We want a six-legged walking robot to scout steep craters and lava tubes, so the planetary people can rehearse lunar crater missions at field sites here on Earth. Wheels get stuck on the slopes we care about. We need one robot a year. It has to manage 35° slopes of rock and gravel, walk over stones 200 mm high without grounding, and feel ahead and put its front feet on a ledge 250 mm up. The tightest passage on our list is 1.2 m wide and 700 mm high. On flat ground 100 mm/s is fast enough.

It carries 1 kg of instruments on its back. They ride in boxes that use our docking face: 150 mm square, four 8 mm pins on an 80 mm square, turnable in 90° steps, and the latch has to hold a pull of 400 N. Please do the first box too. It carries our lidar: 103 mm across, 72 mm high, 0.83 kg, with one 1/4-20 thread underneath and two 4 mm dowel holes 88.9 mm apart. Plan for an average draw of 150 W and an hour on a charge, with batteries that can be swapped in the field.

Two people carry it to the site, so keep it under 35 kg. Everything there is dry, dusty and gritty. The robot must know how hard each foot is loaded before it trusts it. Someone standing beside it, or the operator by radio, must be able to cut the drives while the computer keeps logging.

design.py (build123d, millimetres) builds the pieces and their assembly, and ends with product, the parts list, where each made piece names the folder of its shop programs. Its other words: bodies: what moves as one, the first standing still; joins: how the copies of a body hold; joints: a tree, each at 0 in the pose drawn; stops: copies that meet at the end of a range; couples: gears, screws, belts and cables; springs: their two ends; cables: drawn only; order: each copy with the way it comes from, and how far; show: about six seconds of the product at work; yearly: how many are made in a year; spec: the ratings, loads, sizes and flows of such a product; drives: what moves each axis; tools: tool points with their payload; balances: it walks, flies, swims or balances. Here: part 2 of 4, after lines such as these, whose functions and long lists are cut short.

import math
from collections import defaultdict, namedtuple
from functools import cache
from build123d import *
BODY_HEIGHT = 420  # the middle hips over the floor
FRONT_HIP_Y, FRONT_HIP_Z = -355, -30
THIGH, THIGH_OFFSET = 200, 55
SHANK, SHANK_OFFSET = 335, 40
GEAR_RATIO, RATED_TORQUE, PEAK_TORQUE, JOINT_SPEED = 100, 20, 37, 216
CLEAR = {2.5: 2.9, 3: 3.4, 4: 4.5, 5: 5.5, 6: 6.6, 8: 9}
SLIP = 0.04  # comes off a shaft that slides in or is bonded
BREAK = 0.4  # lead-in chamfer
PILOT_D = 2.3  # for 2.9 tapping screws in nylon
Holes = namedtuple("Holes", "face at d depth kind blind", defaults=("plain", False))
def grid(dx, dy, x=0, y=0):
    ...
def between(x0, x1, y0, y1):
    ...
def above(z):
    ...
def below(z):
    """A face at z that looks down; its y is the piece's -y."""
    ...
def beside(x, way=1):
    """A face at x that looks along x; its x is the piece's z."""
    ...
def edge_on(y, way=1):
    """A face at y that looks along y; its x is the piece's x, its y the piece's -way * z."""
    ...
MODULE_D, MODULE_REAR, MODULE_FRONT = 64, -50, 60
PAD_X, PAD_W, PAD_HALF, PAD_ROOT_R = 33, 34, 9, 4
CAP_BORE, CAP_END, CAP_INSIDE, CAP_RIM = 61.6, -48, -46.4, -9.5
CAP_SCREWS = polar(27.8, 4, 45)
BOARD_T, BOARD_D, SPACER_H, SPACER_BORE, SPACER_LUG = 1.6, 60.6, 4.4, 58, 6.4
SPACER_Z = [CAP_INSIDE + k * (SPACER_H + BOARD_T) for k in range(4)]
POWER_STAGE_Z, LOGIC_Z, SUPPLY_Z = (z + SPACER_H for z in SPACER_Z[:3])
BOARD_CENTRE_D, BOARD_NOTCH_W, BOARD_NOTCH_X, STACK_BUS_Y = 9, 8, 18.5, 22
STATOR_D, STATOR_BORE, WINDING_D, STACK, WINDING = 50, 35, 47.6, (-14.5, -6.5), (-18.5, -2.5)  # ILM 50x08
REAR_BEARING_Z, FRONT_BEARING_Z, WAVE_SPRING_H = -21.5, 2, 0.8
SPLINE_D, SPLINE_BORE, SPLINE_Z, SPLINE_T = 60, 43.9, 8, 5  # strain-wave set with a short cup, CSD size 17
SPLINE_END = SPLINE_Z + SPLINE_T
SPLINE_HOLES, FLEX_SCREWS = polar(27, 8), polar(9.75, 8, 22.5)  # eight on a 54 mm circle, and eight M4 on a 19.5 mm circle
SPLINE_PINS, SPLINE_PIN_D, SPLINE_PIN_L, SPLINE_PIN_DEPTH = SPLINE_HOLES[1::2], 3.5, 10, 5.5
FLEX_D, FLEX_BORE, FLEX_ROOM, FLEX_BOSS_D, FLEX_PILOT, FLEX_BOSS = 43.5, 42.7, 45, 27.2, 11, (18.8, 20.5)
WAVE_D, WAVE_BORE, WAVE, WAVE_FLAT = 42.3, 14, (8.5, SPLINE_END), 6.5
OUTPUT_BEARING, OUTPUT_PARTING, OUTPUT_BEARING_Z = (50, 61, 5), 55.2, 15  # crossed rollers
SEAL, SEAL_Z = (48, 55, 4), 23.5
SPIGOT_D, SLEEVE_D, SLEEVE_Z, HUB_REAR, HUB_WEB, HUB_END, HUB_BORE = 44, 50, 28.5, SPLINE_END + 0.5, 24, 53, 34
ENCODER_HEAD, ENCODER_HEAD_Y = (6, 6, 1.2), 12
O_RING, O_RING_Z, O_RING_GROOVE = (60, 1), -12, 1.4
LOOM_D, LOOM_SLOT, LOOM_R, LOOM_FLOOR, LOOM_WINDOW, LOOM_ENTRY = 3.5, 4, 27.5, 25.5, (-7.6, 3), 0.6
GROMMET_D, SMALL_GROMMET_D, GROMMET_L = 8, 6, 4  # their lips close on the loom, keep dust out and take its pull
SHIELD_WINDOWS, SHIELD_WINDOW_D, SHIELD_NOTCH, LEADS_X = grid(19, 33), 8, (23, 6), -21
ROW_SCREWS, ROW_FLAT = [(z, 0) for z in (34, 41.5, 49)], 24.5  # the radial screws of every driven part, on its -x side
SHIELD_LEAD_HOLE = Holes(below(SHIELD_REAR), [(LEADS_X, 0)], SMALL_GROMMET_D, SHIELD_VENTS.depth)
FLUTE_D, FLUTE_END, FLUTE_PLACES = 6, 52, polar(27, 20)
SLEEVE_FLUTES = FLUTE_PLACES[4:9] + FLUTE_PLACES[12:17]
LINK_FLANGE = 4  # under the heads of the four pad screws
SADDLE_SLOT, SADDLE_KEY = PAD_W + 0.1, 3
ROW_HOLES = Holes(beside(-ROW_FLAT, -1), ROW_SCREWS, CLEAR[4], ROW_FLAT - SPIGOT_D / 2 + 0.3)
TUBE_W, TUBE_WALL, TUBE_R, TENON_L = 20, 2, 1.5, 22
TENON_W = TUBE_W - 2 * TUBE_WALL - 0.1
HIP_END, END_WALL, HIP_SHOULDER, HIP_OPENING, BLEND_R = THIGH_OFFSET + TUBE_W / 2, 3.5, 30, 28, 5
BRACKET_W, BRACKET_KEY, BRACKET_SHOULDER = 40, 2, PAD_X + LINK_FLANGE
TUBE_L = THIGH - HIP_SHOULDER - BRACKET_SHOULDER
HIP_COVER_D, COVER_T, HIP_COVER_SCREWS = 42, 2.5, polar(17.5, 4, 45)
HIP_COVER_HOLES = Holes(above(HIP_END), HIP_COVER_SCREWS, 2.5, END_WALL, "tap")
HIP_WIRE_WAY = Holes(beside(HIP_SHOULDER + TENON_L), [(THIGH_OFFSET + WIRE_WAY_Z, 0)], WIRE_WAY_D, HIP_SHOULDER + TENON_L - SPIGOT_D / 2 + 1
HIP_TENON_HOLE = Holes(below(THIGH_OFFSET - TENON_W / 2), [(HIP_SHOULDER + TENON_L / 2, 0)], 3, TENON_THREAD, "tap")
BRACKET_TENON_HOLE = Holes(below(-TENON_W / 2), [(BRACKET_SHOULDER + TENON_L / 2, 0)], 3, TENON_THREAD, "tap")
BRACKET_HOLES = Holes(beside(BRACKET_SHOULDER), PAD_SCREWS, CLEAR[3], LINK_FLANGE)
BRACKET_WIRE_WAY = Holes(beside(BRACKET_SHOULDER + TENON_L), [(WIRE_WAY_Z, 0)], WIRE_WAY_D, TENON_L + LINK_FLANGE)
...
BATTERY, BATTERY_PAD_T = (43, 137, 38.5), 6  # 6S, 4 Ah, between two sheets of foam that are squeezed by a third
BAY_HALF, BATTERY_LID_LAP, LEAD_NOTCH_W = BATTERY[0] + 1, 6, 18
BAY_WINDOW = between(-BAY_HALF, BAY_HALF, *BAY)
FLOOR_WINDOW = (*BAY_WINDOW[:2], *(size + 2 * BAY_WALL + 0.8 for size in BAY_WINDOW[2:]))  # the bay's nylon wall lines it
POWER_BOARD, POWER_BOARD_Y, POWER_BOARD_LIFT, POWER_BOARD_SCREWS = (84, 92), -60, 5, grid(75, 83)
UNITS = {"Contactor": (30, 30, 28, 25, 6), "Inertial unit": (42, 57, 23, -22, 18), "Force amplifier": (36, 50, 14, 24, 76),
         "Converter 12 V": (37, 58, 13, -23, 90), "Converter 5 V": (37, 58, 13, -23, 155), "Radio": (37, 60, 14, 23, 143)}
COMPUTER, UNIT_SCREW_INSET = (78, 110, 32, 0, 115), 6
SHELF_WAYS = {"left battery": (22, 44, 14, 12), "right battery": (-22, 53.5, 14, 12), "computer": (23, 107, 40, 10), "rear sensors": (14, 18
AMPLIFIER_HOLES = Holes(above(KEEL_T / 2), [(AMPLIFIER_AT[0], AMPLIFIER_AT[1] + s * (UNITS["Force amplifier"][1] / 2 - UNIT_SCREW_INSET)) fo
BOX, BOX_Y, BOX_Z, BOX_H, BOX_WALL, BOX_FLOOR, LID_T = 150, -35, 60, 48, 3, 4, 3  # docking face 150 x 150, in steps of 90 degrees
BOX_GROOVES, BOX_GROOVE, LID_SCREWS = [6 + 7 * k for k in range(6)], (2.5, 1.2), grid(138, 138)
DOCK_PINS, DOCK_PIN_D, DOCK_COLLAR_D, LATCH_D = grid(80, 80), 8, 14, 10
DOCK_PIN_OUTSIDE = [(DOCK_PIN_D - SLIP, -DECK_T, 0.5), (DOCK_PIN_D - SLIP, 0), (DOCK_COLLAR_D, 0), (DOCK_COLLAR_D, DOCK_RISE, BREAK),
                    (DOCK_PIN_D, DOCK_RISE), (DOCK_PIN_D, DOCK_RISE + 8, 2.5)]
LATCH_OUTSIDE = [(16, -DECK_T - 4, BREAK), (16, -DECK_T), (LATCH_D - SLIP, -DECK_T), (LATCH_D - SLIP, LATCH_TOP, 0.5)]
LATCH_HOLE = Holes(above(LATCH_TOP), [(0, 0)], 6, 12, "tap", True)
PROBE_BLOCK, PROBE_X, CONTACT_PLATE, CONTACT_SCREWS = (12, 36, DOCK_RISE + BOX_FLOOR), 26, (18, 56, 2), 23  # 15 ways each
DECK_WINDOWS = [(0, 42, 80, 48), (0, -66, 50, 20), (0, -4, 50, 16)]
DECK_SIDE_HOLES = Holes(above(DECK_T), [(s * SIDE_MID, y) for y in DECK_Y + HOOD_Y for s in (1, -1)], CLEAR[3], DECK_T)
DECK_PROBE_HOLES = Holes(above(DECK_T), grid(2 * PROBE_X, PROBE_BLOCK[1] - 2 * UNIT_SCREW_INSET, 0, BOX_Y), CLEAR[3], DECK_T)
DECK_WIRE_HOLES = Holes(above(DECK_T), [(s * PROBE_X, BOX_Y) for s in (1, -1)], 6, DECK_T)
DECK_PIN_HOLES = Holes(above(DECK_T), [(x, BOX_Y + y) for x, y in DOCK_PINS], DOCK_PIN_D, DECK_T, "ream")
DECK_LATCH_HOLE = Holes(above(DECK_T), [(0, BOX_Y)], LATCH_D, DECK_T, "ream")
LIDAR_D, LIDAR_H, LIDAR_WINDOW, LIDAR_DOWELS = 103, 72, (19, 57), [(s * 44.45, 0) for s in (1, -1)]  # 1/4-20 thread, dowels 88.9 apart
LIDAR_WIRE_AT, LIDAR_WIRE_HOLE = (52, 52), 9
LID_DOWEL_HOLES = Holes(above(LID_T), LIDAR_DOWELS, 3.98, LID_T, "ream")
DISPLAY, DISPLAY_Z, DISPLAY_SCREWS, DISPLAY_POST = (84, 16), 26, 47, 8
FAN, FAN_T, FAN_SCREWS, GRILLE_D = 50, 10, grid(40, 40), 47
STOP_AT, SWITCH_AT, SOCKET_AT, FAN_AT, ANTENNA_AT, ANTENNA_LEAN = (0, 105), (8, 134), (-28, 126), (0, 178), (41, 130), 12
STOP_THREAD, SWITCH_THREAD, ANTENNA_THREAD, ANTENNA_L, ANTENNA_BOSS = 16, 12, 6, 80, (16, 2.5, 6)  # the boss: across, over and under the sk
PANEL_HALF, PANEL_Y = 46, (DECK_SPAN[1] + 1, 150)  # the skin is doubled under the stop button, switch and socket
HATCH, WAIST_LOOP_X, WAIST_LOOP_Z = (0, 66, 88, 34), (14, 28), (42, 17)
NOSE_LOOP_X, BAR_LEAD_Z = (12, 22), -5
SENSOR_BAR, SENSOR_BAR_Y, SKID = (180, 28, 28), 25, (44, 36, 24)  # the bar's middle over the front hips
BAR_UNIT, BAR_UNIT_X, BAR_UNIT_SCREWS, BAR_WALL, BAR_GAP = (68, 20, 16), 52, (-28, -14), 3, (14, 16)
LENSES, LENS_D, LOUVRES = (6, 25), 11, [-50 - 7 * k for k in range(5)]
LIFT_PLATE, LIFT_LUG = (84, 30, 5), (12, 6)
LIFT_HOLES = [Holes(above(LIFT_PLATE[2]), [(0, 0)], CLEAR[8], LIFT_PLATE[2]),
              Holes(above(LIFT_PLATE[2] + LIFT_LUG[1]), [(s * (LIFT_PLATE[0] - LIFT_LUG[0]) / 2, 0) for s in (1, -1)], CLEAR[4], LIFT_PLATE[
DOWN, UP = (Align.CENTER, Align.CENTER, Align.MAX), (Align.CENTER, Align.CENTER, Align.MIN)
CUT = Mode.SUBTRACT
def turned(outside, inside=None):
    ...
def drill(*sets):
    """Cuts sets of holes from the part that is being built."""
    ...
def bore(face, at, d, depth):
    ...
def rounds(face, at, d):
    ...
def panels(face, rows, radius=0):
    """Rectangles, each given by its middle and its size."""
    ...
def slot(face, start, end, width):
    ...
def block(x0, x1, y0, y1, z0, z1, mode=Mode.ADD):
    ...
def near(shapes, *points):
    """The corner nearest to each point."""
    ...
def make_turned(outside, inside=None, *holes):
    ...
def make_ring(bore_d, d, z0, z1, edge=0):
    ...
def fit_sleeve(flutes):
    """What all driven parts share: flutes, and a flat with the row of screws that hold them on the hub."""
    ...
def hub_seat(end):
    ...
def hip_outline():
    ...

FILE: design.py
def make_hip_sleeve():
    with BuildPart() as sleeve:
        extrude(rounds(above(SLEEVE_Z), [(0, 0)], SLEEVE_D), HIP_END - SLEEVE_Z)
        extrude(above(HIP_END - TUBE_W) * hip_outline(), TUBE_W)
        extrude(panels(beside(HIP_SHOULDER), [(THIGH_OFFSET, 0, TENON_W, TENON_W)]), TENON_L)
        revolve(hub_seat(HIP_END - END_WALL), Axis.Z, mode=CUT)
        bore(above(HIP_END), [(0, 0)], HIP_OPENING, END_WALL)
        fit_sleeve(SLEEVE_FLUTES)
        drill(HIP_COVER_HOLES, HIP_WIRE_WAY, HIP_TENON_HOLE)
    return sleeve.part


def make_hip_cover():
    with BuildPart() as cover:
        revolve(turned([(HIP_OPENING - 0.5, -2, 0.5), (HIP_OPENING - 0.5, 0), (HIP_COVER_D, 0), (HIP_COVER_D, COVER_T, 0.6), (28, COVER_T), (24, COVER_T + 2)]), Axis.Z)
        bore(below(-2), [(0, 0)], HIP_OPENING - 4, 3.5)
        bore(above(COVER_T), HIP_COVER_SCREWS, CLEAR[2.5], COVER_T)
    return cover.part


def make_thigh_tube():
    with BuildPart() as tube:
        with BuildSketch(Plane.YZ):
            RectangleRounded(TUBE_W, TUBE_W, TUBE_R)
            Rectangle(TUBE_W - 2 * TUBE_WALL, TUBE_W - 2 * TUBE_WALL, mode=CUT)
        extrude(amount=TUBE_L / 2, both=True)
        drill(TUBE_VENTS, TUBE_SCREW_HOLES)
    return tube.part


def make_knee_bracket():
    with BuildPart() as bracket:
        extrude(panels(beside(PAD_X - BRACKET_KEY), [(0, 0, TUBE_W, BRACKET_W)], 2), BRACKET_KEY + LINK_FLANGE)
        block(PAD_X - BRACKET_KEY, PAD_X, -SADDLE_SLOT / 2, SADDLE_SLOT / 2, -TUBE_W, TUBE_W, mode=CUT)
        extrude(panels(beside(BRACKET_SHOULDER), [(0, 0, TENON_W, TENON_W)]), TENON_L)
        drill(BRACKET_HOLES, BRACKET_WIRE_WAY, BRACKET_TENON_HOLE)
    return bracket.part


# ================================================================ lower leg
def knee_outline():
    with BuildSketch() as outline:
        Circle(SLEEVE_D / 2)
        Polygon((0, -KNEE_TOP_W / 2), (KNEE_L, -KNEE_BOTTOM_W / 2), (KNEE_L, KNEE_BOTTOM_W / 2), (0, KNEE_TOP_W / 2), align=None)
        fillet(near(outline, (13, KNEE_TOP_W / 2), (13, -KNEE_TOP_W / 2)), 12)
    return outline.sketch


def knee_duct():
    """The opening over the hub, and the duct from it to the boards."""
    with BuildSketch() as duct:
        Circle(KNEE_OPENING / 2)
        add(panels(Plane.XY, [between(0, KNEE_POCKET[0] + KNEE_DUCT_W / 2, -KNEE_DUCT_W / 2, KNEE_DUCT_W / 2)]))
    return duct.sketch


def make_knee_housing():
    with BuildPart() as housing:
        extrude(above(KNEE_BACK) * knee_outline(), MODULE_FRONT - KNEE_BACK)
        block(-SLEEVE_D, KNEE_STEP, -SLEEVE_D, SLEEVE_D, KNEE_BACK, SLEEVE_Z, mode=CUT)
        revolve(hub_seat(MODULE_FRONT - END_WALL), Axis.Z, mode=CUT)
        extrude(panels(above(KNEE_FLOOR), [between(*KNEE_POCKET, -KNEE_POCKET_W / 2, KNEE_POCKET_W / 2)], KNEE_POCKET_R), MODULE_FRONT - KNEE_FLOOR, mode=CUT)
        extrude(above(KNEE_DUCT_Z) * knee_duct(), MODULE_FRONT - KNEE_DUCT_Z, mode=CUT)
        bore(beside(KNEE_L), [(SHANK_OFFSET, 0)], STRUT_THREAD - STRUT_PITCH, KNEE_L - SEAT_Z)
        bore(beside(KNEE_L), [(SHANK_OFFSET, 0)], STRUT_THREAD, KNEE_L - KNEE_THREAD_Z)
        fit_sleeve(SLEEVE_FLUTES)
        drill(KNEE_END_HOLES, KNEE_RIM_HOLES, KNEE_BOARD_HOLES, KNEE_WIRE_HOLE)
    return housing.part


def cover_outline(face, top_w, bottom_w, length):
    with BuildSketch(face) as outline:
        with BuildLine():
            ThreePointArc((0, top_w / 2), (-top_w / 2, 0), (0, -top_w / 2))
            Polyline((0, -top_w / 2), (length, -bottom_w / 2), (length, bottom_w / 2), (0, top_w / 2))
        make_face()
        fillet(outline.vertices().group_by(Axis.X)[-1], 3)
    return outline.sketch


def make_knee_cover():
    with BuildPart() as cover:
        extrude(cover_outline(Plane.XY, *KNEE_COVER_W, KNEE_COVER_L), COVER_T)
        extrude(cover_outline(above(COVER_T), KNEE_BULGE_W, KNEE_BULGE_W - 2, KNEE_COVER_L - 8), KNEE_BULGE)
        chamfer(cover.edges().group_by(Axis.Z)[-1], KNEE_BULGE - 0.5)
        extrude(slot(Plane.XY, (0, 0), (KNEE_POCKET[1] - 10, 0), KNEE_DUCT_W + 2), KNEE_BULGE, mode=CUT)
        bore(above(COVER_T), KNEE_COVER_SCREWS, CLEAR[2.5], COVER_T)
    return cover.part


def make_leg_board():
    with BuildPart() as board:
        extrude(panels(Plane.XY, [(0, 0, *LEG_BOARD)], 3), BOARD_T)
        bore(above(BOARD_T), LEG_BOARD_SCREWS, 2.7, BOARD_T)
    return board.part


def make_leg_supply_board():
    return make_leg_board()


def make_leg_sensor_board():
    return make_leg_board()


def make_leg_logic_board():
    return make_leg_board()


def make_spring_tube():
    with BuildPart() as tube:
        revolve(turned(STRUT_OUTSIDE, STRUT_INSIDE), Axis.Z)
        block(0, KEYWAY_R, -KEYWAY_W / 2, KEYWAY_W / 2, STRUT_TOP, STRUT_END, mode=CUT)
    return tube.part


def make_spring_seat():
    return make_turned(SEAT_OUTSIDE, SEAT_INSIDE)


def make_guide_tube():
    return make_ring(GUIDE_D - 2 * GUIDE_WALL, GUIDE_D, SEAT_INSIDE[1][1], GUIDE_END)


def key_outline(face, x, play=0):
    return slot(face, (x - (KEY_L - KEY_W) / 2, 0), (x + (KEY_L - KEY_W) / 2, 0), KEY_W - play)


def make_piston():
    with BuildPart() as piston:
        revolve(turned(PISTON_OUTSIDE, PISTON_INSIDE), Axis.Z)
        extrude(key_outline(beside(KEY_SEAT), PISTON_MIDDLE), KEY_T, mode=CUT)
        extrude(panels(beside(-SENSOR_SEAT, -1), [(PISTON_MIDDLE, 0, TRAVEL_SENSOR[0] + 2, TRAVEL_SENSOR[1] + 2)], 2.2), 4, mode=CUT)
        drill(PISTON_WIRE_HOLE, CORE_PIN_HOLE)
    return piston.part


def make_piston_key():
    with BuildPart() as key:
        extrude(key_outline(Plane.XY, 0, 0.1), KEY_T)
    return key.part


def make_spring():
    return make_ring(SPRING_D - 2 * SPRING_WIRE, SPRING_D, 0, SPRING_FITTED)


def make_damping_ring():
    return make_ring(FOAM_BORE, FOAM_D, 0, FOAM_T)


def make_piston_bush():
    return make_turned(BUSH_OUTSIDE, BUSH_INSIDE)


def make_end_nut():
    return make_turned(NUT_OUTSIDE, NUT_INSIDE)


def make_foot_core():
    return make_turned(CORE_OUTSIDE, CORE_INSIDE, CORE_PIN_HOLE)


def make_foot_blank():
    """The rubber's outside: a flat paddle with a rocker sole."""
    with BuildPart() as foot:
        with BuildSketch(Plane.XZ) as side:
            with BuildLine():
                sole = ThreePointArc((FOOT_W / 2, FOOT_WIDEST), (0, SHANK), (-FOOT_W / 2, FOOT_WIDEST))
                Polyline(sole @ 1, (-FOOT_TOP_W / 2, FOOT_TOP), (FOOT_TOP_W / 2, FOOT_TOP), sole @ 0)
            make_face()
            fillet(side.vertices(), FOOT_EDGE_R + 2)
        extrude(amount=FOOT_T / 2, both=True)
        fillet([e for e in foot.edges() if abs(e.center().Y) > 1], FOOT_EDGE_R)
        block(-FOOT_NOTCH[0] / 2, FOOT_NOTCH[0] / 2, -FOOT_T, FOOT_T, FOOT_TOP - 1, FOOT_NOTCH[1], mode=CUT)
    return foot.part


def make_foot():
    with BuildPart() as foot:
        add(make_foot_blank())
        revolve(turned(CORE_OUTSIDE), Axis.Z, mode=CUT)
    return foot.part


# ================================================================ hip
def cage_outline():
    """A round cage that runs out along two tangents into the flat strap."""
    r, corner = CAGE_D / 2, (STRAP_X, STRAP_W / 2)
    a = math.atan2(corner[1], corner[0]) + math.acos(r / math.hypot(*corner))
    touch = (r * math.cos(a), r * math.sin(a))
    with BuildSketch() as outline:
        with BuildLine():
            ThreePointArc(touch, (-r, 0), (touch[0], -touch[1]))
            Polyline((touch[0], -touch[1]), (corner[0], -corner[1]), corner, touch)
        make_face()
        fillet(near(outline, corner, (corner[0], -corner[1])), 4)
    return outline.sketch


def strap_notch():
    return panels(Plane.XY, [between(0, PAD_X, -STRAP_NOTCH_W / 2, STRAP_NOTCH_W / 2)], STRAP_NOTCH_R)


CAGE_SIDE = Plane((0, 0, 0), (0, 0, 1), (0, 1, 0))
CAGE_WINDOW_ROW = between(*CAGE_WINDOW, -CAGE_WINDOW_W / 2, CAGE_WINDOW_W / 2)
STRAP_ROOT_ROW = between(CAGE_RING[1], PAD_HALF + STRAP_ROOT_R, STRAP_FROM - 3 * STRAP_ROOT_R, STRAP_FROM)


def make_hip_cage():
    with BuildPart() as cage:
        extrude(above(CAGE_REAR) * cage_outline(), PAD_HALF - CAGE_REAR)
        bore(above(PAD_HALF), [(0, 0)], CAGE_BORE, PAD_HALF - CAGE_INSIDE)
        bore(above(CAGE_INSIDE), [(0, 0)], CAGE_CENTRE, CAGE_INSIDE - CAGE_REAR)
        extrude(above(-PAD_HALF) * strap_notch(), 2 * PAD_HALF, mode=CUT)
        block(-CAGE_D, STRAP_FROM - STRAP_ROOT_R, -CAGE_D, CAGE_D, CAGE_RING[1], PAD_HALF, mode=CUT)
        extrude(panels(CAGE_SIDE, [STRAP_ROOT_ROW], STRAP_ROOT_R), CAGE_D, both=True, mode=CUT)
        extrude(panels(CAGE_SIDE, [CAGE_WINDOW_ROW], CAGE_WINDOW_R), CAGE_D, both=True, mode=CUT)
        drill(CAGE_SENSOR_HOLES, CAGE_PAD_HOLES, CAGE_LOOM_HOLE)
    return cage.part


def make_sensor_adapter():
    return make_turned(ADAPTER_OUTSIDE, ADAPTER_INSIDE, ADAPTER_SENSOR_HOLES, ADAPTER_FRAME_HOLES)


def make_hip_spacer():
    return make_turned(HIP_SPACER_OUTSIDE, HIP_SPACER_INSIDE, HIP_SPACER_HOLES)

# ================================================================ frame
def side_outline():
    with BuildSketch() as outline:
        Polygon(*SIDE_OUTLINE, align=None)
        add(panels(Plane.XY, SIDE_WINDOWS, WINDOW_R), mode=CUT)
        add(slot(Plane.XY, (0, SIDE_LOOM_Z), (0, 2 * FRAME_TOP), SIDE_LOOM_W), mode=CUT)
        Circle(FRAME_CENTRE / 2, mode=CUT)
    return outline.sketch


def make_side_plate():
    with BuildPart() as plate:
        extrude(side_outline(), SIDE_T / 2, both=True)
        drill(SIDE_HIP_HOLES, SIDE_RACK_HOLES, *SIDE_EDGE_HOLES)
    return plate.part


def floor_outline():
    with BuildSketch() as outline:
        add(panels(Plane.XY, [between(-FRAME_HALF - 1, FRAME_HALF + 1, FRAME_FRONT + 0.5, FRAME_REAR - 0.5)], 2))
        add(panels(Plane.XY, [FLOOR_WINDOW, *[(x, y, *VENT) for x, y in FLOOR_VENTS]], 2.5), mode=CUT)
        add(rounds(Plane.XY, [(x, -y) for x, y in FLOOR_HOLES.at], FLOOR_HOLES.d), mode=CUT)
    return outline.sketch


def make_floor_plate():
    with BuildPart() as plate:
        extrude(floor_outline(), FLOOR_T)
    return plate.part


def deck_outline():
    with BuildSketch() as outline:
        add(panels(Plane.XY, [between(-FRAME_HALF - 1, FRAME_HALF + 1, *DECK_SPAN)], 2))
        add(panels(Plane.XY, DECK_WINDOWS, WINDOW_R), mode=CUT)
    return outline.sketch


def make_docking_plate():
    with BuildPart() as plate:
        extrude(deck_outline(), DECK_T)
        drill(DECK_SIDE_HOLES, DECK_PROBE_HOLES, DECK_WIRE_HOLES, DECK_PIN_HOLES, DECK_LATCH_HOLE)
    return plate.part


def make_docking_pin():
    return make_turned(DOCK_PIN_OUTSIDE)


def make_latch_bolt():
    return make_turned(LATCH_OUTSIDE, None, LATCH_HOLE)


def facets(row, inset=0.0):
    """The corners (x, z) of a hull section, or of one that lies so far inside it."""
    _, half, deck_half, deck, shoulder, chine, bottom_half, bottom = row
    lean = 0.4 * inset
    right = [(bottom_half - lean, bottom + inset), (half - inset, chine + lean), (half - inset, shoulder - lean), (deck_half - lean, deck - inset)]
    return right + [(-x, z) for x, z in right[::-1]]


def bulkhead_outline(row):
    with BuildSketch() as outline:
        Polygon(*facets(row, SKIN + 0.3), align=None)
    return outline.sketch


def wall_pockets(span):
    return [between(*sorted(s * x for x in WALL_POCKET_X), *span) for s in (1, -1)]


def make_bulkhead(row, pocket, keel_slot, *holes):
    with BuildPart() as wall:
        extrude(bulkhead_outline(row), -BULKHEAD_T)
        extrude(panels(above(-BULKHEAD_T), wall_pockets(pocket), WINDOW_R), BULKHEAD_T - BULKHEAD_WEB, mode=CUT)
        if keel_slot:
            block(-KEEL_T / 2 - 0.05, KEEL_T / 2 + 0.05, 2 * HULL_BOTTOM, DECK, -KEEL_TONGUE, 0, mode=CUT)
        drill(*holes)
    return wall.part


def make_front_bulkhead():
    return make_bulkhead(HULL[0], FRONT_POCKET, False, FRONT_WALL_HOLES, WAIST_PAD_HOLES, WAIST_LOOM_HOLE)


def make_rear_bulkhead():
    return make_bulkhead(HULL[-1], REAR_POCKET, True, REAR_WALL_HOLES, REAR_KEEL_HOLES, REAR_SENSE_HOLE, REAR_LOOM_HOLES)


def keel_outline(front):
    lug = [(SKID_LUG[0] + s * SKID_LUG[1] / 2, y) for s, y in ((-1, -BEAM_HALF), (-1, SKID_LUG[2]), (1, SKID_LUG[2]), (1, -BEAM_HALF))]
    neck, rise = [(KEEL_NECK, -BEAM_HALF), (KEEL_NECK, BEAM_HALF)], KEEL_NECK + KEEL_HALF - BEAM_HALF
    root = ([(rise, KEEL_HALF), neck[1], (FRONT_KEEL_ROOT, BEAM_HALF), (FRONT_KEEL_ROOT, -BEAM_HALF), *lug, neck[0], (rise, -KEEL_HALF)] if front
            else [(REAR_KEEL_ROOT, KEEL_HALF), (REAR_KEEL_ROOT, -KEEL_HALF)])
    with BuildSketch() as outline:
        Polygon((KEEL_END, -KEEL_HALF), (KEEL_END, KEEL_HALF), *root, align=None)
        fillet(near(outline, (KEEL_END, -KEEL_HALF), (KEEL_END, KEEL_HALF)), 3)
        if front:
            fillet(near(outline, *neck, lug[0], lug[3]), BLEND_R + 0.5)
    return outline.sketch


def keel_windows(front):
    with BuildSketch() as windows:
        Circle(FRAME_CENTRE / 2)
        if front:
            add(panels(Plane.XY, BEAM_WINDOWS, WINDOW_R))
            add(panels(Plane.XY, [between(BEAM_WINDOWS[0][0], 0, -KEEL_WIRE_SLOT / 2, KEEL_WIRE_SLOT / 2)]))
    return windows.sketch


def keel_end_slot(face):
    width, low, high, _ = KEEL_SLOT
    return slot(face, (0, -high + width / 2), (0, -low - width / 2), width)


def make_keel(front, *holes):
    with BuildPart() as keel:
        extrude(keel_outline(front), KEEL_T / 2, both=True)
        extrude(keel_windows(front), KEEL_T, both=True, mode=CUT)
        for face in (above(KEEL_T / 2), below(-KEEL_T / 2)):
            bore(face, [(0, 0)], ADAPTER_D, KEEL_POCKET)
        extrude(keel_end_slot(beside(KEEL_END)), -KEEL_SLOT[3], mode=CUT)
        drill(KEEL_HIP_HOLES, KEEL_END_HOLE, KEEL_EYE_HOLE, *holes)
    return keel.part


def make_front_keel():
    return make_keel(True, FRONT_ROOT_HOLES, KEEL_SKID_HOLE, LUG_SKID_HOLE, NOSE_TOP_HOLES, NOSE_BOTTOM_HOLES, AMPLIFIER_HOLES)


def make_rear_keel():
    return make_keel(False, REAR_ROOT_HOLES, REAR_WIRE_HOLE)


def yoke_outline():
    with BuildSketch() as outline:
        Circle(SLEEVE_D / 2)
        Rectangle(2 * SLEEVE_D, YOKE_W, mode=Mode.INTERSECT)
        add(panels(Plane.XY, [between(0, YOKE_ARM[1], -YOKE_W / 2, YOKE_W / 2)]))
    return outline.sketch


YOKE_WINDOW_ROW = between(*YOKE_WINDOW[:2], -YOKE_WINDOW[2] / 2, YOKE_WINDOW[2] / 2)


def make_waist_yoke():
    with BuildPart() as yoke:
        extrude(above(SLEEVE_Z) * yoke_outline(), HIP_END - SLEEVE_Z)
        block(*YOKE_ARM, -YOKE_W / 2, YOKE_W / 2, YOKE_FROM, SLEEVE_Z)
        block(YOKE_ARM[1] - YOKE_SLOT, YOKE_ARM[1], -YOKE_W, YOKE_W, -KEEL_T / 2 - 0.05, KEEL_T / 2 + 0.05, mode=CUT)
        extrude(panels(above(SLEEVE_Z), [YOKE_WINDOW_ROW], BLEND_R + 0.2), HIP_END - SLEEVE_Z, mode=CUT)
        revolve(hub_seat(HIP_END - END_WALL), Axis.Z, mode=CUT)
        bore(above(HIP_END), [(0, 0)], HIP_OPENING, END_WALL)
        bore(below(SLEEVE_Z), YOKE_FLUTES, FLUTE_D, FLUTE_END - SLEEVE_Z)
        drill(HIP_COVER_HOLES, YOKE_HOLES, YOKE_ROW_HOLES)
    return yoke.part


def make_lifting_plate():
    (length, width, thickness), (lug, rise) = LIFT_PLATE, LIFT_LUG
    with BuildPart() as plate:
        extrude(panels(Plane.XY, [(0, 0, length, width)], 4), thickness + rise)
        block(lug - length / 2, length / 2 - lug, -width, width, thickness, thickness + rise, mode=CUT)
        drill(*LIFT_HOLES)
    return plate.part


# ================================================================ covers and printed fittings
def faceted(rows, inset=0.0):
    with BuildPart(mode=Mode.PRIVATE) as solid:
        for row in rows:
            with BuildSketch(Plane.XZ.offset(-row[0])):
                Polygon(*facets(row, inset), align=None)
        loft(ruled=True)
    return solid.part


def on_hood(x, y):
    """The deck's outer face at that place."""
    a, b = next((a, b) for a, b in zip(HULL, HULL[1:]) if a[0] <= y <= b[0])
    fall = (a[3] - b[3]) / (b[0] - a[0])
    return Plane((x, y, a[3] - fall * (y - a[0])), (1, 0, 0), (0, fall, 1))


def skin_at(x, y):
    return SKIN * (2 if PANEL_Y[0] < y < PANEL_Y[1] else 1) * on_hood(x, y).z_dir.Z


ANTENNA_FACE = Plane(Location(on_hood(*ANTENNA_AT).origin, (0, ANTENNA_LEAN, 0))).offset(ANTENNA_BOSS[1])


def hull_half(keep, seam):
    """The hull's skin on one side of the seam, notched for the middle hips and the rear keel."""
    add(faceted(HULL))
    add(faceted(HULL, SKIN), mode=CUT)
    split(bisect_by=above(seam), keep=keep)
    bore(beside(HULL[2][1] + 1), [(0, 0)], FORCE_D + 4, 2 * HULL[2][1] + 2)
    block(-KEEL_T / 2 - 0.4, KEEL_T / 2 + 0.4, HULL_REAR - KEEL_TONGUE - 0.4, HULL_REAR, HULL_BOTTOM, DECK, mode=CUT)


def grille():
    with BuildSketch(on_hood(*FAN_AT)) as openings:
        for outer, inner in ((GRILLE_D, GRILLE_D - 14), (GRILLE_D - 18, 12)):
            Circle(outer / 2)
            Circle(inner / 2, mode=CUT)
        for angle in (45, 135):
            Rectangle(GRILLE_D + 2, 3, rotation=angle, mode=CUT)
    return openings.sketch


def make_hood():
    with BuildPart() as panel:
        add(faceted(HULL, SKIN / 2))
        add(faceted(HULL, 2 * SKIN), mode=CUT)
        block(-PANEL_HALF, PANEL_HALF, *PANEL_Y, 0, DECK, mode=Mode.INTERSECT)
    with BuildPart() as hood:
        hull_half(Keep.TOP, SEAM / 2)
        add(panel.part)
        extrude(rounds(ANTENNA_FACE, [(0, 0)], ANTENNA_BOSS[0]), -ANTENNA_BOSS[1] - ANTENNA_BOSS[2])
        bore(ANTENNA_FACE, [(0, 0)], ANTENNA_THREAD + 0.5, 12)
        extrude(grille(), -2 * SKIN, mode=CUT)
        bore(on_hood(*FAN_AT), FAN_SCREWS, CLEAR[3], 2 * SKIN)
        for at, d in ((STOP_AT, STOP_THREAD), (SWITCH_AT, SWITCH_THREAD), (SOCKET_AT, SWITCH_THREAD)):
            bore(on_hood(*at), [(0, 0)], d + 0.4, 3 * SKIN)
        extrude(panels(above(DECK), [HATCH], 3), -0.6, mode=CUT)
        bore(above(DECK), [(s * SIDE_MID, y) for y in HOOD_Y for s in (1, -1)], CLEAR[3], SKIN)
        bore(above(DECK), [(s * SIDE_MID, y) for y in DECK_Y for s in (1, -1)], 6.6, SKIN)
        bore(above(DECK), DECK_PIN_HOLES.at + DECK_LATCH_HOLE.at, DOCK_COLLAR_D + 0.8, SKIN)
        extrude(panels(above(DECK), [(s * PROBE_X, BOX_Y, PROBE_BLOCK[0] + 1, PROBE_BLOCK[1] + 1) for s in (1, -1)], 1), -SKIN, mode=CUT)
        bore(beside(HULL[2][1]), [(SIDE_LOOM_Z, 0)], 7, 2 * HULL[2][1])
        bore(edge_on(HULL_FRONT, -1), [(s * x, WAIST_LOOP_Z[0]) for x in WAIST_LOOP_X for s in (1, -1)], 7, 26)
    return hood.part


def make_belly():
    with BuildPart() as belly:
        hull_half(Keep.BOTTOM, -SEAM / 2)
        extrude(panels(above(HULL_BOTTOM), [BAY_WINDOW, *[(x, y, *VENT) for x, y in FLOOR_VENTS]], 2.5), SKIN, mode=CUT)
        bore(above(HULL_BOTTOM + SKIN), [(s * SIDE_MID, y) for y in BELLY_Y + BATTERY_LID_Y for s in (1, -1)], CLEAR[3], SKIN)
        bore(above(HULL_BOTTOM + SKIN), [(s * SIDE_MID, y) for y in FLOOR_Y for s in (1, -1)], 6.6, SKIN)
    return belly.part


BEAM_TOP, BEAM_BOTTOM = FRONT_HIP_Z + BEAM_HALF, FRONT_HIP_Z - BEAM_HALF
NOSE_TOP_AT, NOSE_BOTTOM_AT = ([(0, FRONT_HIP_Y - x) for x in screws] for screws in (NOSE_SCREWS, NOSE_FLOOR_SCREWS))


def nose_half(keep, seam):
    """The front body's skin on one side of the seam; the keel passes through both its ends."""
    room = [(NOSE[0][0] + SKIN, *NOSE[0][1:]), *NOSE[1:-1], (NOSE[-1][0] - SKIN, *NOSE[-1][1:])]
    add(faceted(NOSE))
    add(faceted(room, SKIN), mode=CUT)
    split(bisect_by=above(seam), keep=keep)
    block(-KEEL_T / 2 - 0.4, KEEL_T / 2 + 0.4, NOSE[0][0], NOSE[-1][0], BEAM_BOTTOM, BEAM_TOP + 0.5, mode=CUT)


def make_nose_hood():
    top = NOSE[2][3]
    with BuildPart() as hood:
        nose_half(Keep.TOP, NOSE_SEAM + SEAM / 2)
        extrude(rounds(above(BEAM_TOP), NOSE_TOP_AT, 10.5), top - 1 - BEAM_TOP)
        bore(above(top), NOSE_TOP_AT, 6.5, top - BEAM_TOP - 4)
        bore(above(top), NOSE_TOP_AT, CLEAR[3], top - BEAM_TOP)
        bore(edge_on(NOSE[0][0], -1), [(s * END_LOOM_X, z) for s in (1, -1) for z in (FRONT_LOOM_Z, BAR_LEAD_Z)], 7, SKIN + 0.5)
        bore(edge_on(NOSE[-1][0]), [(s * x, -WAIST_LOOP_Z[1]) for x in NOSE_LOOP_X for s in (1, -1)], 7, SKIN + 0.5)
    return hood.part


def make_nose_belly():
    lug = FRONT_HIP_Y - SKID_LUG[0] - SKID_LUG[1] / 2 - BLEND_R - 1
    with BuildPart() as belly:
        nose_half(Keep.BOTTOM, NOSE_SEAM - SEAM / 2)
        block(-KEEL_T / 2 - 0.4, KEEL_T / 2 + 0.4, lug, NOSE[-1][0], BEAM_BOTTOM - SKIN, BEAM_BOTTOM, mode=CUT)
        block(-KEEL_T / 2 - 0.4, KEEL_T / 2 + 0.4, NOSE[0][0], NOSE[0][0] + SKIN, BEAM_BOTTOM - SKIN, BEAM_BOTTOM, mode=CUT)
        bore(above(BEAM_BOTTOM), NOSE_BOTTOM_AT, CLEAR[3], SKIN)
    return belly.part


def unit_screws(width, length, height, x=0, y=0):
    return [(x, y + s * (length / 2 - UNIT_SCREW_INSET)) for s in (1, -1)]


def make_rack():
    under, half, rim = SHELF - SHELF_T, BAY_HALF, FRAME_BOTTOM - FLOOR_T + 0.3
    posts = [(x, POWER_BOARD_Y + y) for x, y in POWER_BOARD_SCREWS]
    with BuildPart() as rack:
        block(-RACK_HALF, RACK_HALF, *RACK_SPAN, under, SHELF)
        extrude(panels(above(rim), [between(-half - BAY_WALL, half + BAY_WALL, BAY[0] - BAY_WALL, BAY[1] + BAY_WALL)], 2.5), under - rim)
        block(-half, half, *BAY, rim, under, mode=CUT)
        for s in (1, -1):
            block(*sorted((s * half, s * (half + BAY_WALL))), BAY[1] - 2, RACK_SPAN[1], under - 10, under)
            for y, z in RACK_SCREWS:
                block(*sorted((s * (RACK_HALF - 7), s * RACK_HALF)), y - 4.5, y + 4.5, SHELF, z + 4.5)
                bore(beside(s * RACK_HALF, s), [(z, -s * y)], PILOT_D, 7)
        extrude(rounds(above(SHELF), posts, 7), POWER_BOARD_LIFT)
        bore(above(SHELF + POWER_BOARD_LIFT), posts, PILOT_D, POWER_BOARD_LIFT + SHELF_T)
        extrude(panels(above(SHELF), SHELF_WAYS.values(), 4), -SHELF_T, mode=CUT)
        for x in (BATTERY[0] / 2, -BATTERY[0] / 2):  # open below, so that each pack comes out with its leads
            extrude(slot(edge_on(BAY[1] + BAY_WALL), (x, -rim), (x, -FRAME_BOTTOM - BATTERY[2] / 2), LEAD_NOTCH_W), -BAY_WALL, mode=CUT)
        drill(Holes(below(under), [(x, -y) for unit in UNITS.values() for x, y in unit_screws(*unit)], CLEAR[3], SHELF_T, "sink"),
              Holes(above(SHELF), unit_screws(*COMPUTER), CLEAR[3], SHELF_T, "sink"))
    return rack.part


def battery_lid_outline():
    with BuildSketch() as outline:
        add(panels(Plane.XY, [between(-FRAME_HALF - 2, FRAME_HALF + 2, BAY[0] - BATTERY_LID_LAP, BAY[1] + BATTERY_LID_LAP)], 4))
        add(rounds(Plane.XY, [(s * SIDE_MID, y) for y in BATTERY_LID_Y for s in (1, -1)], CLEAR[3]), mode=CUT)
    return outline.sketch


def make_battery_lid():
    with BuildPart() as lid:
        extrude(battery_lid_outline(), FLOOR_T)
    return lid.part


def battery_pad_outline():
    return panels(Plane.XY, [(0, 0, 2 * BATTERY[0] + 1, BATTERY[1])], 3)


def make_battery_pad():
    with BuildPart() as pad:
        extrude(battery_pad_outline(), BATTERY_PAD_T)
    return pad.part


def make_power_board():
    with BuildPart() as board:
        extrude(panels(Plane.XY, [(0, 0, *POWER_BOARD)], 3), BOARD_T)
        bore(above(BOARD_T), POWER_BOARD_SCREWS, 3.2, BOARD_T)
    return board.part


def make_payload_box():
    inner = BOX - 2 * BOX_WALL
    with BuildPart() as box:
        extrude(panels(Plane.XY, [(0, 0, BOX, BOX)], 3), BOX_H)
        for z in BOX_GROOVES:
            with BuildSketch(above(z)):
                Rectangle(BOX + 2, BOX + 2)
                RectangleRounded(BOX - 2 * BOX_GROOVE[1], BOX - 2 * BOX_GROOVE[1], 2, mode=CUT)
            extrude(amount=BOX_GROOVE[0], mode=CUT)
        extrude(panels(above(BOX_FLOOR), [(0, 0, inner, inner)]), BOX_H, mode=CUT)
        extrude(panels(above(BOX_FLOOR), [(x, y, 8, 8) for x, y in LID_SCREWS], 2), BOX_H - BOX_FLOOR)
        bore(above(BOX_H), LID_SCREWS, PILOT_D, 10)
        bore(above(BOX_FLOOR), DOCK_PINS, DOCK_PIN_D + 0.4, BOX_FLOOR)
        bore(above(BOX_FLOOR), [(0, 0)], LATCH_D + 0.5, BOX_FLOOR)
        extrude(panels(Plane.XY, [(s * PROBE_X, 0, PROBE_BLOCK[0] + 1, PROBE_BLOCK[1] + 1) for s in (1, -1)], 1), BOX_FLOOR, mode=CUT)
        extrude(rounds(Plane.XY, grid(2 * PROBE_X, 2 * CONTACT_SCREWS), 7), -BOX_FLOOR)
        bore(above(BOX_FLOOR), grid(2 * PROBE_X, 2 * CONTACT_SCREWS), PILOT_D, 2 * BOX_FLOOR)
        extrude(panels(edge_on(BOX / 2), [(0, -DISPLAY_Z, DISPLAY[0] + 0.6, DISPLAY[1] + 0.6)]), -BOX_WALL, mode=CUT)
        extrude(rounds(edge_on(inner / 2), [(s * DISPLAY_SCREWS, -DISPLAY_Z) for s in (1, -1)], 7), -DISPLAY_POST)
        bore(edge_on(inner / 2 - DISPLAY_POST, -1), [(s * DISPLAY_SCREWS, DISPLAY_Z) for s in (1, -1)], PILOT_D, DISPLAY_POST + 0.6)
    return box.part


def lid_outline():
    with BuildSketch() as outline:
        RectangleRounded(BOX, BOX, 3)
        add(rounds(Plane.XY, LID_SCREWS, CLEAR[3]), mode=CUT)
        add(rounds(Plane.XY, [(0, 0)], CLEAR[6] + 0.2), mode=CUT)
        add(rounds(Plane.XY, [LIDAR_WIRE_AT], LIDAR_WIRE_HOLE), mode=CUT)
    return outline.sketch


def make_box_lid():
    with BuildPart() as lid:
        extrude(lid_outline(), LID_T)
        drill(LID_DOWEL_HOLES)
    return lid.part


BAR_SCREW_Y = -KEEL_END_HOLE.at[0][1] - SENSOR_BAR_Y


def make_sensor_bar():
    """z looks forward from the keel's end, y upward."""
    length, height, depth = SENSOR_BAR
    with BuildPart() as bar:
        Box(length, height, depth, align=UP)
        fillet(bar.edges().group_by(Axis.Z)[-1] + bar.edges().filter_by(Axis.Z), 3)
        block(-BAR_GAP[0] / 2, BAR_GAP[0] / 2, -height, height, depth - BAR_GAP[1], depth, mode=CUT)
        extrude(panels(Plane.XY, [(s * (KEEL_T / 2 + 2.3), 0, 4, height) for s in (1, -1)]), -6)
        extrude(panels(Plane.XY, [(s * BAR_UNIT_X, 0, BAR_UNIT[0] + 0.8, BAR_UNIT[1] + 0.8) for s in (1, -1)], 1), depth - BAR_WALL, mode=CUT)
        bore(above(depth), [(0, BAR_SCREW_Y)], CLEAR[5], depth)
        bore(above(depth), [(s * (BAR_UNIT_X + x), 0) for s in (1, -1) for x in BAR_UNIT_SCREWS], CLEAR[3], BAR_WALL)
        bore(above(depth), [(BAR_UNIT_X + x, 0) for x in LENSES], LENS_D + 1, BAR_WALL)
        with BuildSketch(above(depth)):
            with Locations(*[(x, 0) for x in LOUVRES]):
                SlotOverall(18, 3, rotation=115)
        extrude(amount=-BAR_WALL, mode=CUT)
    return bar.part


def make_skid():
    """A shoe under the keel, whose lower edge lies at z = 0."""
    length, width, height = SKID
    with BuildPart() as skid:
        Box(length, width, height)
        fillet(skid.edges().group_by(Axis.Z)[0] + skid.edges().filter_by(Axis.Z), 7)
        block(-length, length, -KEEL_T / 2 - 0.3, KEEL_T / 2 + 0.3, 0, height, mode=CUT)
        bore(below(-height / 2), [(0, 0)], 8, height / 2 - 5)
        bore(Plane.XY, [(0, 0)], CLEAR[4], 5)
    return skid.part


# ================================================================ bought parts
HEADS = {"ISO4762": {2.5: (4.5, 2.5, 2), 3: (5.5, 3, 2.5), 4: (7, 4, 3), 5: (8.5, 5, 4), 6: (10, 6, 5), 6.35: (9.5, 6.35, 4.8)},
         "ISO7380": {2.5: (4.7, 1.4, 1.5), 3: (5.7, 1.65, 2)}, "ISO10642": {3: (6.72, 1.86, 2)}, "TAPPING": {2.9: (5.5, 2.4, 2)}}


def make_screw(standard, d, length):
    head, height, key = HEADS[standard][d]
    tip = [(0.2 * d, -length), (d, 0.8 * d - length)] if standard == "TAPPING" else [(d, -length, 0.12 * d)]
    rest = {"ISO4762": [(d, 0), (head, 0), (head, height, 0.1 * height)], "ISO10642": [(d, -height), (head, 0)],
            "ISO7380": [(d, 0), (head, 0), (head, 0.15 * height), (0.85 * head, 0.6 * height), (0.55 * head, height)],
            "TAPPING": [(d, 0), (head, 0), (head, 0.55 * height), (0.65 * head, height)]}[standard]
    with BuildPart() as screw:
        revolve(turned(tip + rest), Axis.Z)
        with BuildSketch(above(rest[-1][1])):
            RegularPolygon(key / 2, 6, major_radius=False)
        extrude(amount=-0.6 * height, mode=CUT)
    return screw.part


def make_bearing_ring(size, parting, outer):
    bore_d, d, width = size
    if outer:
        return make_turned([(d, 0, 0.3), (d, width, 0.3)], [(parting + 0.45, 0), (parting + 0.45, width)])
    return make_ring(bore_d, parting, 0, width)


def make_stator():
    return make_turned([(WINDING_D, WINDING[0], 1), (WINDING_D, STACK[0]), (STATOR_D - SLIP, STACK[0]), (STATOR_D - SLIP, STACK[1], 0.3), (WINDING_D, STACK[1]), (WINDING_D, WINDING[1], 1)],
                       [(STATOR_BORE, WINDING[0], 1), (STATOR_BORE, WINDING[1], 1)])


def make_circular_spline():
    return make_turned([(SPLINE_D - SLIP, SPLINE_Z, BREAK), (SPLINE_D - SLIP, SPLINE_END, 0.2)], [(SPLINE_BORE, SPLINE_Z), (SPLINE_BORE, SPLINE_END)],
                       Holes(above(SPLINE_END), SPLINE_HOLES, SPLINE_PIN_D, SPLINE_T))


def make_flexspline():
    disc = FLEX_BOSS[1] - 1
    return make_turned([(FLEX_D, WAVE[0]), (FLEX_D, disc, 0.4), (FLEX_BOSS_D, disc), (FLEX_BOSS_D, FLEX_BOSS[1])],
                       [(FLEX_BORE, WAVE[0]), (FLEX_BORE, disc - 0.4, 0.2), (FLEX_BOSS_D, disc - 0.4), (FLEX_BOSS_D, FLEX_BOSS[0]), (FLEX_PILOT, FLEX_BOSS[0], 0.3), (FLEX_PILOT, FLEX_BOSS[1])],
                       Holes(above(FLEX_BOSS[1]), FLEX_SCREWS, CLEAR[4], FLEX_BOSS[1] - FLEX_BOSS[0]))


def make_wave_generator():
    with BuildPart() as wave:
        revolve(turned([(WAVE_D, WAVE[0], 0.3), (WAVE_D, WAVE[1], 0.3)], [(WAVE_BORE, WAVE[0], 0.3), (WAVE_BORE, WAVE[1])]), Axis.Z)
        block(WAVE_FLAT, WAVE_BORE, -4, 4, WAVE[0] + 0.3, WAVE[1])
    return wave.part


def make_lip_seal(shaft_d, d, width):
    return make_turned([(d, 0, 0.3), (d, width, 0.3)], [(d - 2.5, 0), (d - 2.5, width - 1.4), (shaft_d + 1.4, width - 1.4), (shaft_d + 1.2, 0.8), (shaft_d, 0.8), (shaft_d, 1.4), (shaft_d + 0.8, width)])


def make_grommet(d):
    return make_turned([(d, -GROMMET_L, 0.4), (d, 0), (d + 2.5, 0), (d + 2.5, 1.5, 0.6)], [(d - 1.6, -GROMMET_L), (LOOM_D, 1.5)])


def make_o_ring():
    with BuildPart() as ring:
        Torus(sum(O_RING) / 2, O_RING[1] / 2)
    return ring.part


def make_case(width, length, height, holes=(), radius=1.5):
    """A boxed unit that stands on z = 0, with M3 threads in its underside."""
    with BuildPart() as case:
        extrude(panels(Plane.XY, [(0, 0, width, length)], radius), height)
        if holes:
            bore(below(0), holes, 3, 7)
    return case.part


def make_force_sensor():
    rim, hub = ADAPTER_RECESS + 1, FORCE_T - 1
    return make_turned([(FORCE_HUB_D, 0, 0.3), (FORCE_HUB_D, rim), (FORCE_D, rim, BREAK), (FORCE_D, FORCE_T, BREAK)], [(0, 0), (0, hub), (FORCE_RIM_BORE, hub), (FORCE_RIM_BORE, FORCE_T)],
                       Holes(above(hub), FORCE_HUB_SCREWS, CLEAR[4], hub), Holes(above(hub), FORCE_HUB_SCREWS, 8, hub - FORCE_HUB_GRIP), Holes(above(FORCE_T), FORCE_RIM_SCREWS, 3, 6))

def make_lidar_case():
    low, high = LIDAR_WINDOW
    return make_turned([(LIDAR_D, 0, 1), (LIDAR_D, low), (LIDAR_D - 7, low), (LIDAR_D - 7, high), (LIDAR_D, high), (LIDAR_D, LIDAR_H - 1.5, 2), (60, LIDAR_H)], None,
                       Holes(below(0), [(0, 0)], 6.35, 9), Holes(below(0), LIDAR_DOWELS, 4.05, 6))


def make_panel_part(thread, reach, head):
    """A part that sits on a panel at z = 0, with its thread through it."""
    return make_turned([(thread - 1, -reach - 8), (thread - 1, -reach), (thread, -reach), (thread, 0), *head])


def make_stop_button():
    return make_panel_part(STOP_THREAD, 12, [(20, 0), (20, 2), (14, 2), (14, 5), (23, 5), (23, 9), (19, 12), (10, 13)])


def make_antenna():
    return make_panel_part(ANTENNA_THREAD, 13, [(10, 0), (10, 18, 1), (7.5, 18), (6, ANTENNA_L, 1.5)])


def make_panel_nut(d, flats, height):
    with BuildPart() as nut:
        with BuildSketch():
            RegularPolygon(flats / 2, 6, major_radius=False)
            Circle(d / 2, mode=CUT)
        extrude(amount=-height)
    return nut.part


def make_fan():
    with BuildPart() as fan:
        extrude(panels(Plane.XY, [(0, 0, FAN, FAN)], 4), -FAN_T)
        bore(Plane.XY, [(0, 0)], GRILLE_D, FAN_T)
        bore(Plane.XY, FAN_SCREWS, PILOT_D, FAN_T)
        with Locations((0, 0, -1.5)):
            Cylinder(10, FAN_T - 1.5, align=DOWN)
        with Locations((0, 0, -FAN_T / 2)), PolarLocations(GRILLE_D / 4 + 3, 7):
            Box(GRILLE_D / 2 - 7.5, 9, 0.8, rotation=(35, 0, 0))
        extrude(panels(above(-FAN_T), [(0, 0, FAN - 1, 3)]), 1.2)
    return fan.part


def make_eye_bolt():
    with BuildPart() as bolt:
        revolve(turned([(8, -13, 1), (8, 0), (20, 0), (20, 4), (14, 7)]), Axis.Z)
        with Locations((0, 0, 19)):
            Torus(14, 4, rotation=(90, 0, 0))
    return bolt.part


def make_display():
    """Its screen looks along +z, out of the wall; its board lies on z = 0."""
    with BuildPart() as display:
        extrude(panels(Plane.XY, [(0, 0, 2 * DISPLAY_SCREWS + 8, DISPLAY[1] + 6)], 2), -BOARD_T)
        extrude(panels(Plane.XY, [(0, 0, *DISPLAY)]), DISPLAY_POST + BOX_WALL)
        bore(Plane.XY, [(s * DISPLAY_SCREWS, 0) for s in (1, -1)], 3.2, BOARD_T)
    return display.part


def make_contact_plate():
    with BuildPart() as plate:
        extrude(panels(Plane.XY, [(0, 0, *CONTACT_PLATE[:2])], 2), CONTACT_PLATE[2])
        bore(below(0), [(0, s * CONTACT_SCREWS) for s in (1, -1)], 3.2, CONTACT_PLATE[2])
    return plate.part


def make_bar_unit(lenses):
    """Its face lies at z = 0 and looks along +z."""
    with BuildPart() as unit:
        extrude(panels(Plane.XY, [(0, 0, *BAR_UNIT[:2])], 1.5), -BAR_UNIT[2])
        bore(Plane.XY, [(x, 0) for x in BAR_UNIT_SCREWS], 3, 7)
        if lenses:
            extrude(rounds(Plane.XY, [(x, 0) for x in LENSES], LENS_D), BAR_WALL - 0.5)
    return unit.part


def make_unit(size):
    return make_case(*size[:3], unit_screws(*size[:3]))


def make_dowel(d, length):
    return make_turned([(d, 0, 0.1 * d), (d, length, 0.1 * d)])


def make_diamond_pin(d, length, shank, head):
    """Its head bears only along y, so that it takes up an error in the distance to the round dowel"""
    with BuildPart() as pin:
        add(make_dowel(d, length))
        with BuildSketch(above(shank)):
            Circle(d)
            Polygon((0.35 * d, 0), (0, 0.7 * d), (-0.35 * d, 0), (0, -0.7 * d), align=None, mode=CUT)
        extrude(amount=length - shank, mode=CUT)
        with BuildSketch(above(shank)):
            Circle(d)
            Circle(head / 2, mode=CUT)
        extrude(amount=length - shank, mode=CUT)
    return pin.part


def make_spring_pin(d, length):
    with BuildPart() as pin:
        add(make_dowel(d, length))
        bore(above(length), [(0, 0)], 0.6 * d, length)
        block(0, d, -0.1, 0.1, 0, length, mode=CUT)
    return pin.part


# ================================================================ where every copy goes, and in what order
PLACES, BODIES, FEET = defaultdict(list), defaultdict(list), {}
JOINS, JOINTS, COUPLES, DRIVES, STOPS, SPRINGS, CABLES, ORDER = ([] for _ in range(8))
FORWARD, BACK, OUT, IN = (0, 0, 1), (0, 0, -1), (1, 0, 0), (-1, 0, 0)  # in a piece's own frame
UPWARD, DOWNWARD, AHEAD, ASTERN = FORWARD, BACK, (0, -1, 0), (0, 1, 0)  # in the body's frame
BODY, MAIN, FRONT = Pos(0, 0, BODY_HEIGHT), "main body", "front body"


def point(frame, at=(0, 0, 0)):
    return [round(v, 4) for v in (frame * Pos(*at)).position]


def heading(frame, way):
    return [round(v, 6) for v in ((frame * Pos(*way)).position - frame.position).normalized()]


def fit(piece, place, body):
    PLACES[piece].append(place)
    BODIES[body].append(name := f"{piece}-{len(PLACES[piece])}")
    return name


def put(copies, frame, way, travel=60):
    return {"put": [copies] if isinstance(copies, str) else list(copies), "from": heading(frame, way), "travel": travel}


def first(copy):
    return {"put": [copy]}


def group(name, steps):
    ORDER.append({"group": name, "steps": steps})
    return "@" + name


def screw_in(piece, frame, face, at, body, travel=45):
    """Sets screws with their heads on a face, and gives the step that drives them."""
    frame = frame * face.location
    return put([fit(piece, frame * Pos(x, y), body) for x, y in at], frame, FORWARD, travel)


def join(how, *pairs):
    JOINS.extend([a, b, how] for a, b in pairs)


def via(body, frame, *points):
    """Points of a cable's way, each with its heading."""
    return [[body, point(frame, at), heading(frame, way)] for at, way in points]


def cable(d, *runs, finish="black rubber"):
    CABLES.append({"d": d, "finish": finish, "through": [p for run in runs for p in run]})


# A loom's crimped contacts are threaded first and clicked into their plug after; its ten cores are drawn as one
LOOM_BEND = 3 * LOOM_D


def loom_in(body, frame):
    """From a module's side pad back to its power stage."""
    return via(body, frame, ((LOOM_R + LOOM_BEND, 0, LOOM_ENTRY), IN), ((LOOM_R, 0, LOOM_ENTRY - LOOM_BEND), BACK), ((LOOM_R - 0.6, 0, SUPPLY_Z + BOARD_T), BACK), ((LOOM_R - 2.5, 0, POWER_STAGE_Z + BOARD_T), BACK))


def loom_out(fixed, turning, frame):
    """From a module's power stage through its hollow shaft, in which it twists."""
    return via(fixed, frame, ((0, 0, POWER_STAGE_Z + BOARD_T), FORWARD)) + via(turning, frame, ((0, 0, HUB_WEB + 4), FORWARD))


def stack_bus(body, frame, gap):
    for x, finish in ((-2, "red plastic"), (2, "black plastic")):
        cable(1.5, via(body, frame, ((x, 0, 0), FORWARD), ((x, 0, gap), FORWARD)), finish=finish)


def grommets(frame, holes, wall, body):
    frame = frame * holes.face.location
    copies = [fit(f"Grommet {holes.d}", frame * Pos(x, y), body) for x, y in holes.at]
    join("press", *[(copy, wall) for copy in copies])
    return put(copies, frame, FORWARD, 6)


def joint_module(name, frame, angle, fixed, turning, travel):
    """Builds one joint aside. Gives its group and the frame of its output hub."""
    out, rotor = frame * Rot(0, 0, angle), f"{name} rotor"
    housing, stator = fit("Motor housing", frame, fixed), fit("Stator", frame, fixed)
    shaft, magnets, wave = (fit(piece, frame, rotor) for piece in ("Rotor shaft", "Magnet ring", "Wave generator"))
    rear, front = ([fit("Rotor bearing inner ring", frame * Pos(0, 0, z), rotor), fit("Rotor bearing outer ring", frame * Pos(0, 0, z), fixed)] for z in (REAR_BEARING_Z, FRONT_BEARING_Z))
    rollers = [fit("Output bearing inner ring", out * Pos(0, 0, OUTPUT_BEARING_Z), turning), fit("Output bearing outer ring", frame * Pos(0, 0, OUTPUT_BEARING_Z), fixed)]
    hub, flexspline, hollow, code_ring = (fit(piece, out, turning) for piece in ("Output hub", "Flexspline", "Hollow shaft", "Encoder ring"))
    shield, ring, seal = fit("End shield", frame, fixed), fit("Gear ring", frame, fixed), fit("Lip seal", frame * Pos(0, 0, SEAL_Z), fixed)
    supply, logic, stage = (fit(piece, frame * below(z + BOARD_T).location, fixed) for piece, z in (("Joint supply board", SUPPLY_Z), ("Joint logic board", LOGIC_Z), ("Joint power stage", POWER_STAGE_Z)))
    spacers = [fit("Board spacer", frame * Pos(0, 0, z), fixed) for z in SPACER_Z[::-1]]
    read_head = fit("Encoder head", frame * Pos(0, ENCODER_HEAD_Y, SUPPLY_Z + BOARD_T), fixed)
    spline, pins = fit("Circular spline", frame, fixed), [fit("Spline pin", frame * Pos(x, y, SPLINE_Z - SPLINE_PIN_DEPTH), fixed) for x, y in SPLINE_PINS]
    join("glue", (stator, housing), (magnets, shaft), (wave, shaft), (code_ring, hollow), (rear[1], shield), (front[1], housing))
    join("press", (rear[0], shaft), (front[0], shaft), (rollers[0], hub), (seal, ring), *[(pin, housing) for pin in pins])
    join("solder", (read_head, supply))

    rotor_group = group(f"{name} rotor set", [first(shaft), put(magnets, frame, BACK, 20), put(rear, frame, BACK, 10), put(front, frame, FORWARD, 15)])
    output_group = group(f"{name} output set", [
        first(hub), put(rollers, out, FORWARD, 40), put(fit("Lock ring", out, turning), out, FORWARD, 35), put(flexspline, out, BACK, 16), put(hollow, out, BACK, 30),
        screw_in("Cap screw M4x10", out, above(HUB_WEB), FLEX_SCREWS, turning, 35)])
    ring_group = group(f"{name} gear ring set", [first(ring), put(seal, frame, FORWARD, 6)])
    board_group = group(f"{name} supply set", [first(supply), put(read_head, frame, FORWARD, 5)])
    module = group(f"{name} module", [
        first(housing), put(stator, frame, BACK, 22), put(rotor_group, frame, BACK, 38),
        put(fit("Wave spring", frame * Pos(0, 0, REAR_BEARING_Z - WAVE_SPRING_H), fixed), frame, BACK, 5), put(shield, frame, BACK, 8), grommets(frame, SHIELD_LEAD_HOLE, shield, fixed),
        put(spline, frame, FORWARD, 20), put(pins, frame, FORWARD, 26), put(fit("Bearing spacer", frame, fixed), frame, FORWARD, 15),
        put(wave, frame, FORWARD, 20), put(output_group, frame, FORWARD, 52), put(ring_group, frame, FORWARD, 45), put(code_ring, frame, BACK, 5),
        *[put(copy, frame, BACK, 8) for copy in (spacers[0], board_group, spacers[1], logic, spacers[2], stage, spacers[3])],
        put(fit("O-ring", frame * Pos(0, 0, O_RING_Z), fixed), frame, BACK, 38), put(fit("Rear cap", frame, fixed), frame, BACK, 40),
        screw_in("Cap screw M2.5x40", frame, below(CAP_END), CAP_SCREWS, fixed)])

    axis = {"type": "hinge", "on": fixed, "at": point(frame), "axis": heading(frame, FORWARD)}
    JOINTS.extend([{"name": name, "moves": turning, "range": [round(v, 1) for v in sorted(travel)], **axis}, {"name": rotor, "moves": rotor, **axis}])
    COUPLES.append({"follows": rotor, "drive": name, "ratio": -GEAR_RATIO, "between": [wave, flexspline], "unit": True})
    DRIVES.append({"joint": name, "by": [stator, magnets], "rated": RATED_TORQUE, "peak": PEAK_TORQUE, "speed": JOINT_SPEED, "brake": False})
    for (x, y), finish in zip(grid(1.4, 1.4, LEADS_X), ("red plastic", "yellow plastic", "blue plastic", "grey rubber")):  # three phases, and the Hall sensors' lead
        cable(1.4, via(fixed, frame, ((x, y, WINDING[0]), BACK), ((x, y, POWER_STAGE_Z + BOARD_T), BACK)), finish=finish)
    for y, z in ((STACK_BUS_Y, SUPPLY_Z), (-STACK_BUS_Y, LOGIC_Z)):
        stack_bus(fixed, frame * Pos(0, y, z - SPACER_H), SPACER_H)
    return module, out


def row_screws(out, body):
    return screw_in("Cap screw M4x8", out, ROW_HOLES.face, ROW_SCREWS, body, 12)


def hip_cover(out, body):
    return [put(fit("Hip cover", out * Pos(0, 0, HIP_END), body), out, FORWARD, 8), screw_in("Button screw M2.5x6", out, above(HIP_END + COVER_T), HIP_COVER_SCREWS, body, 10)]
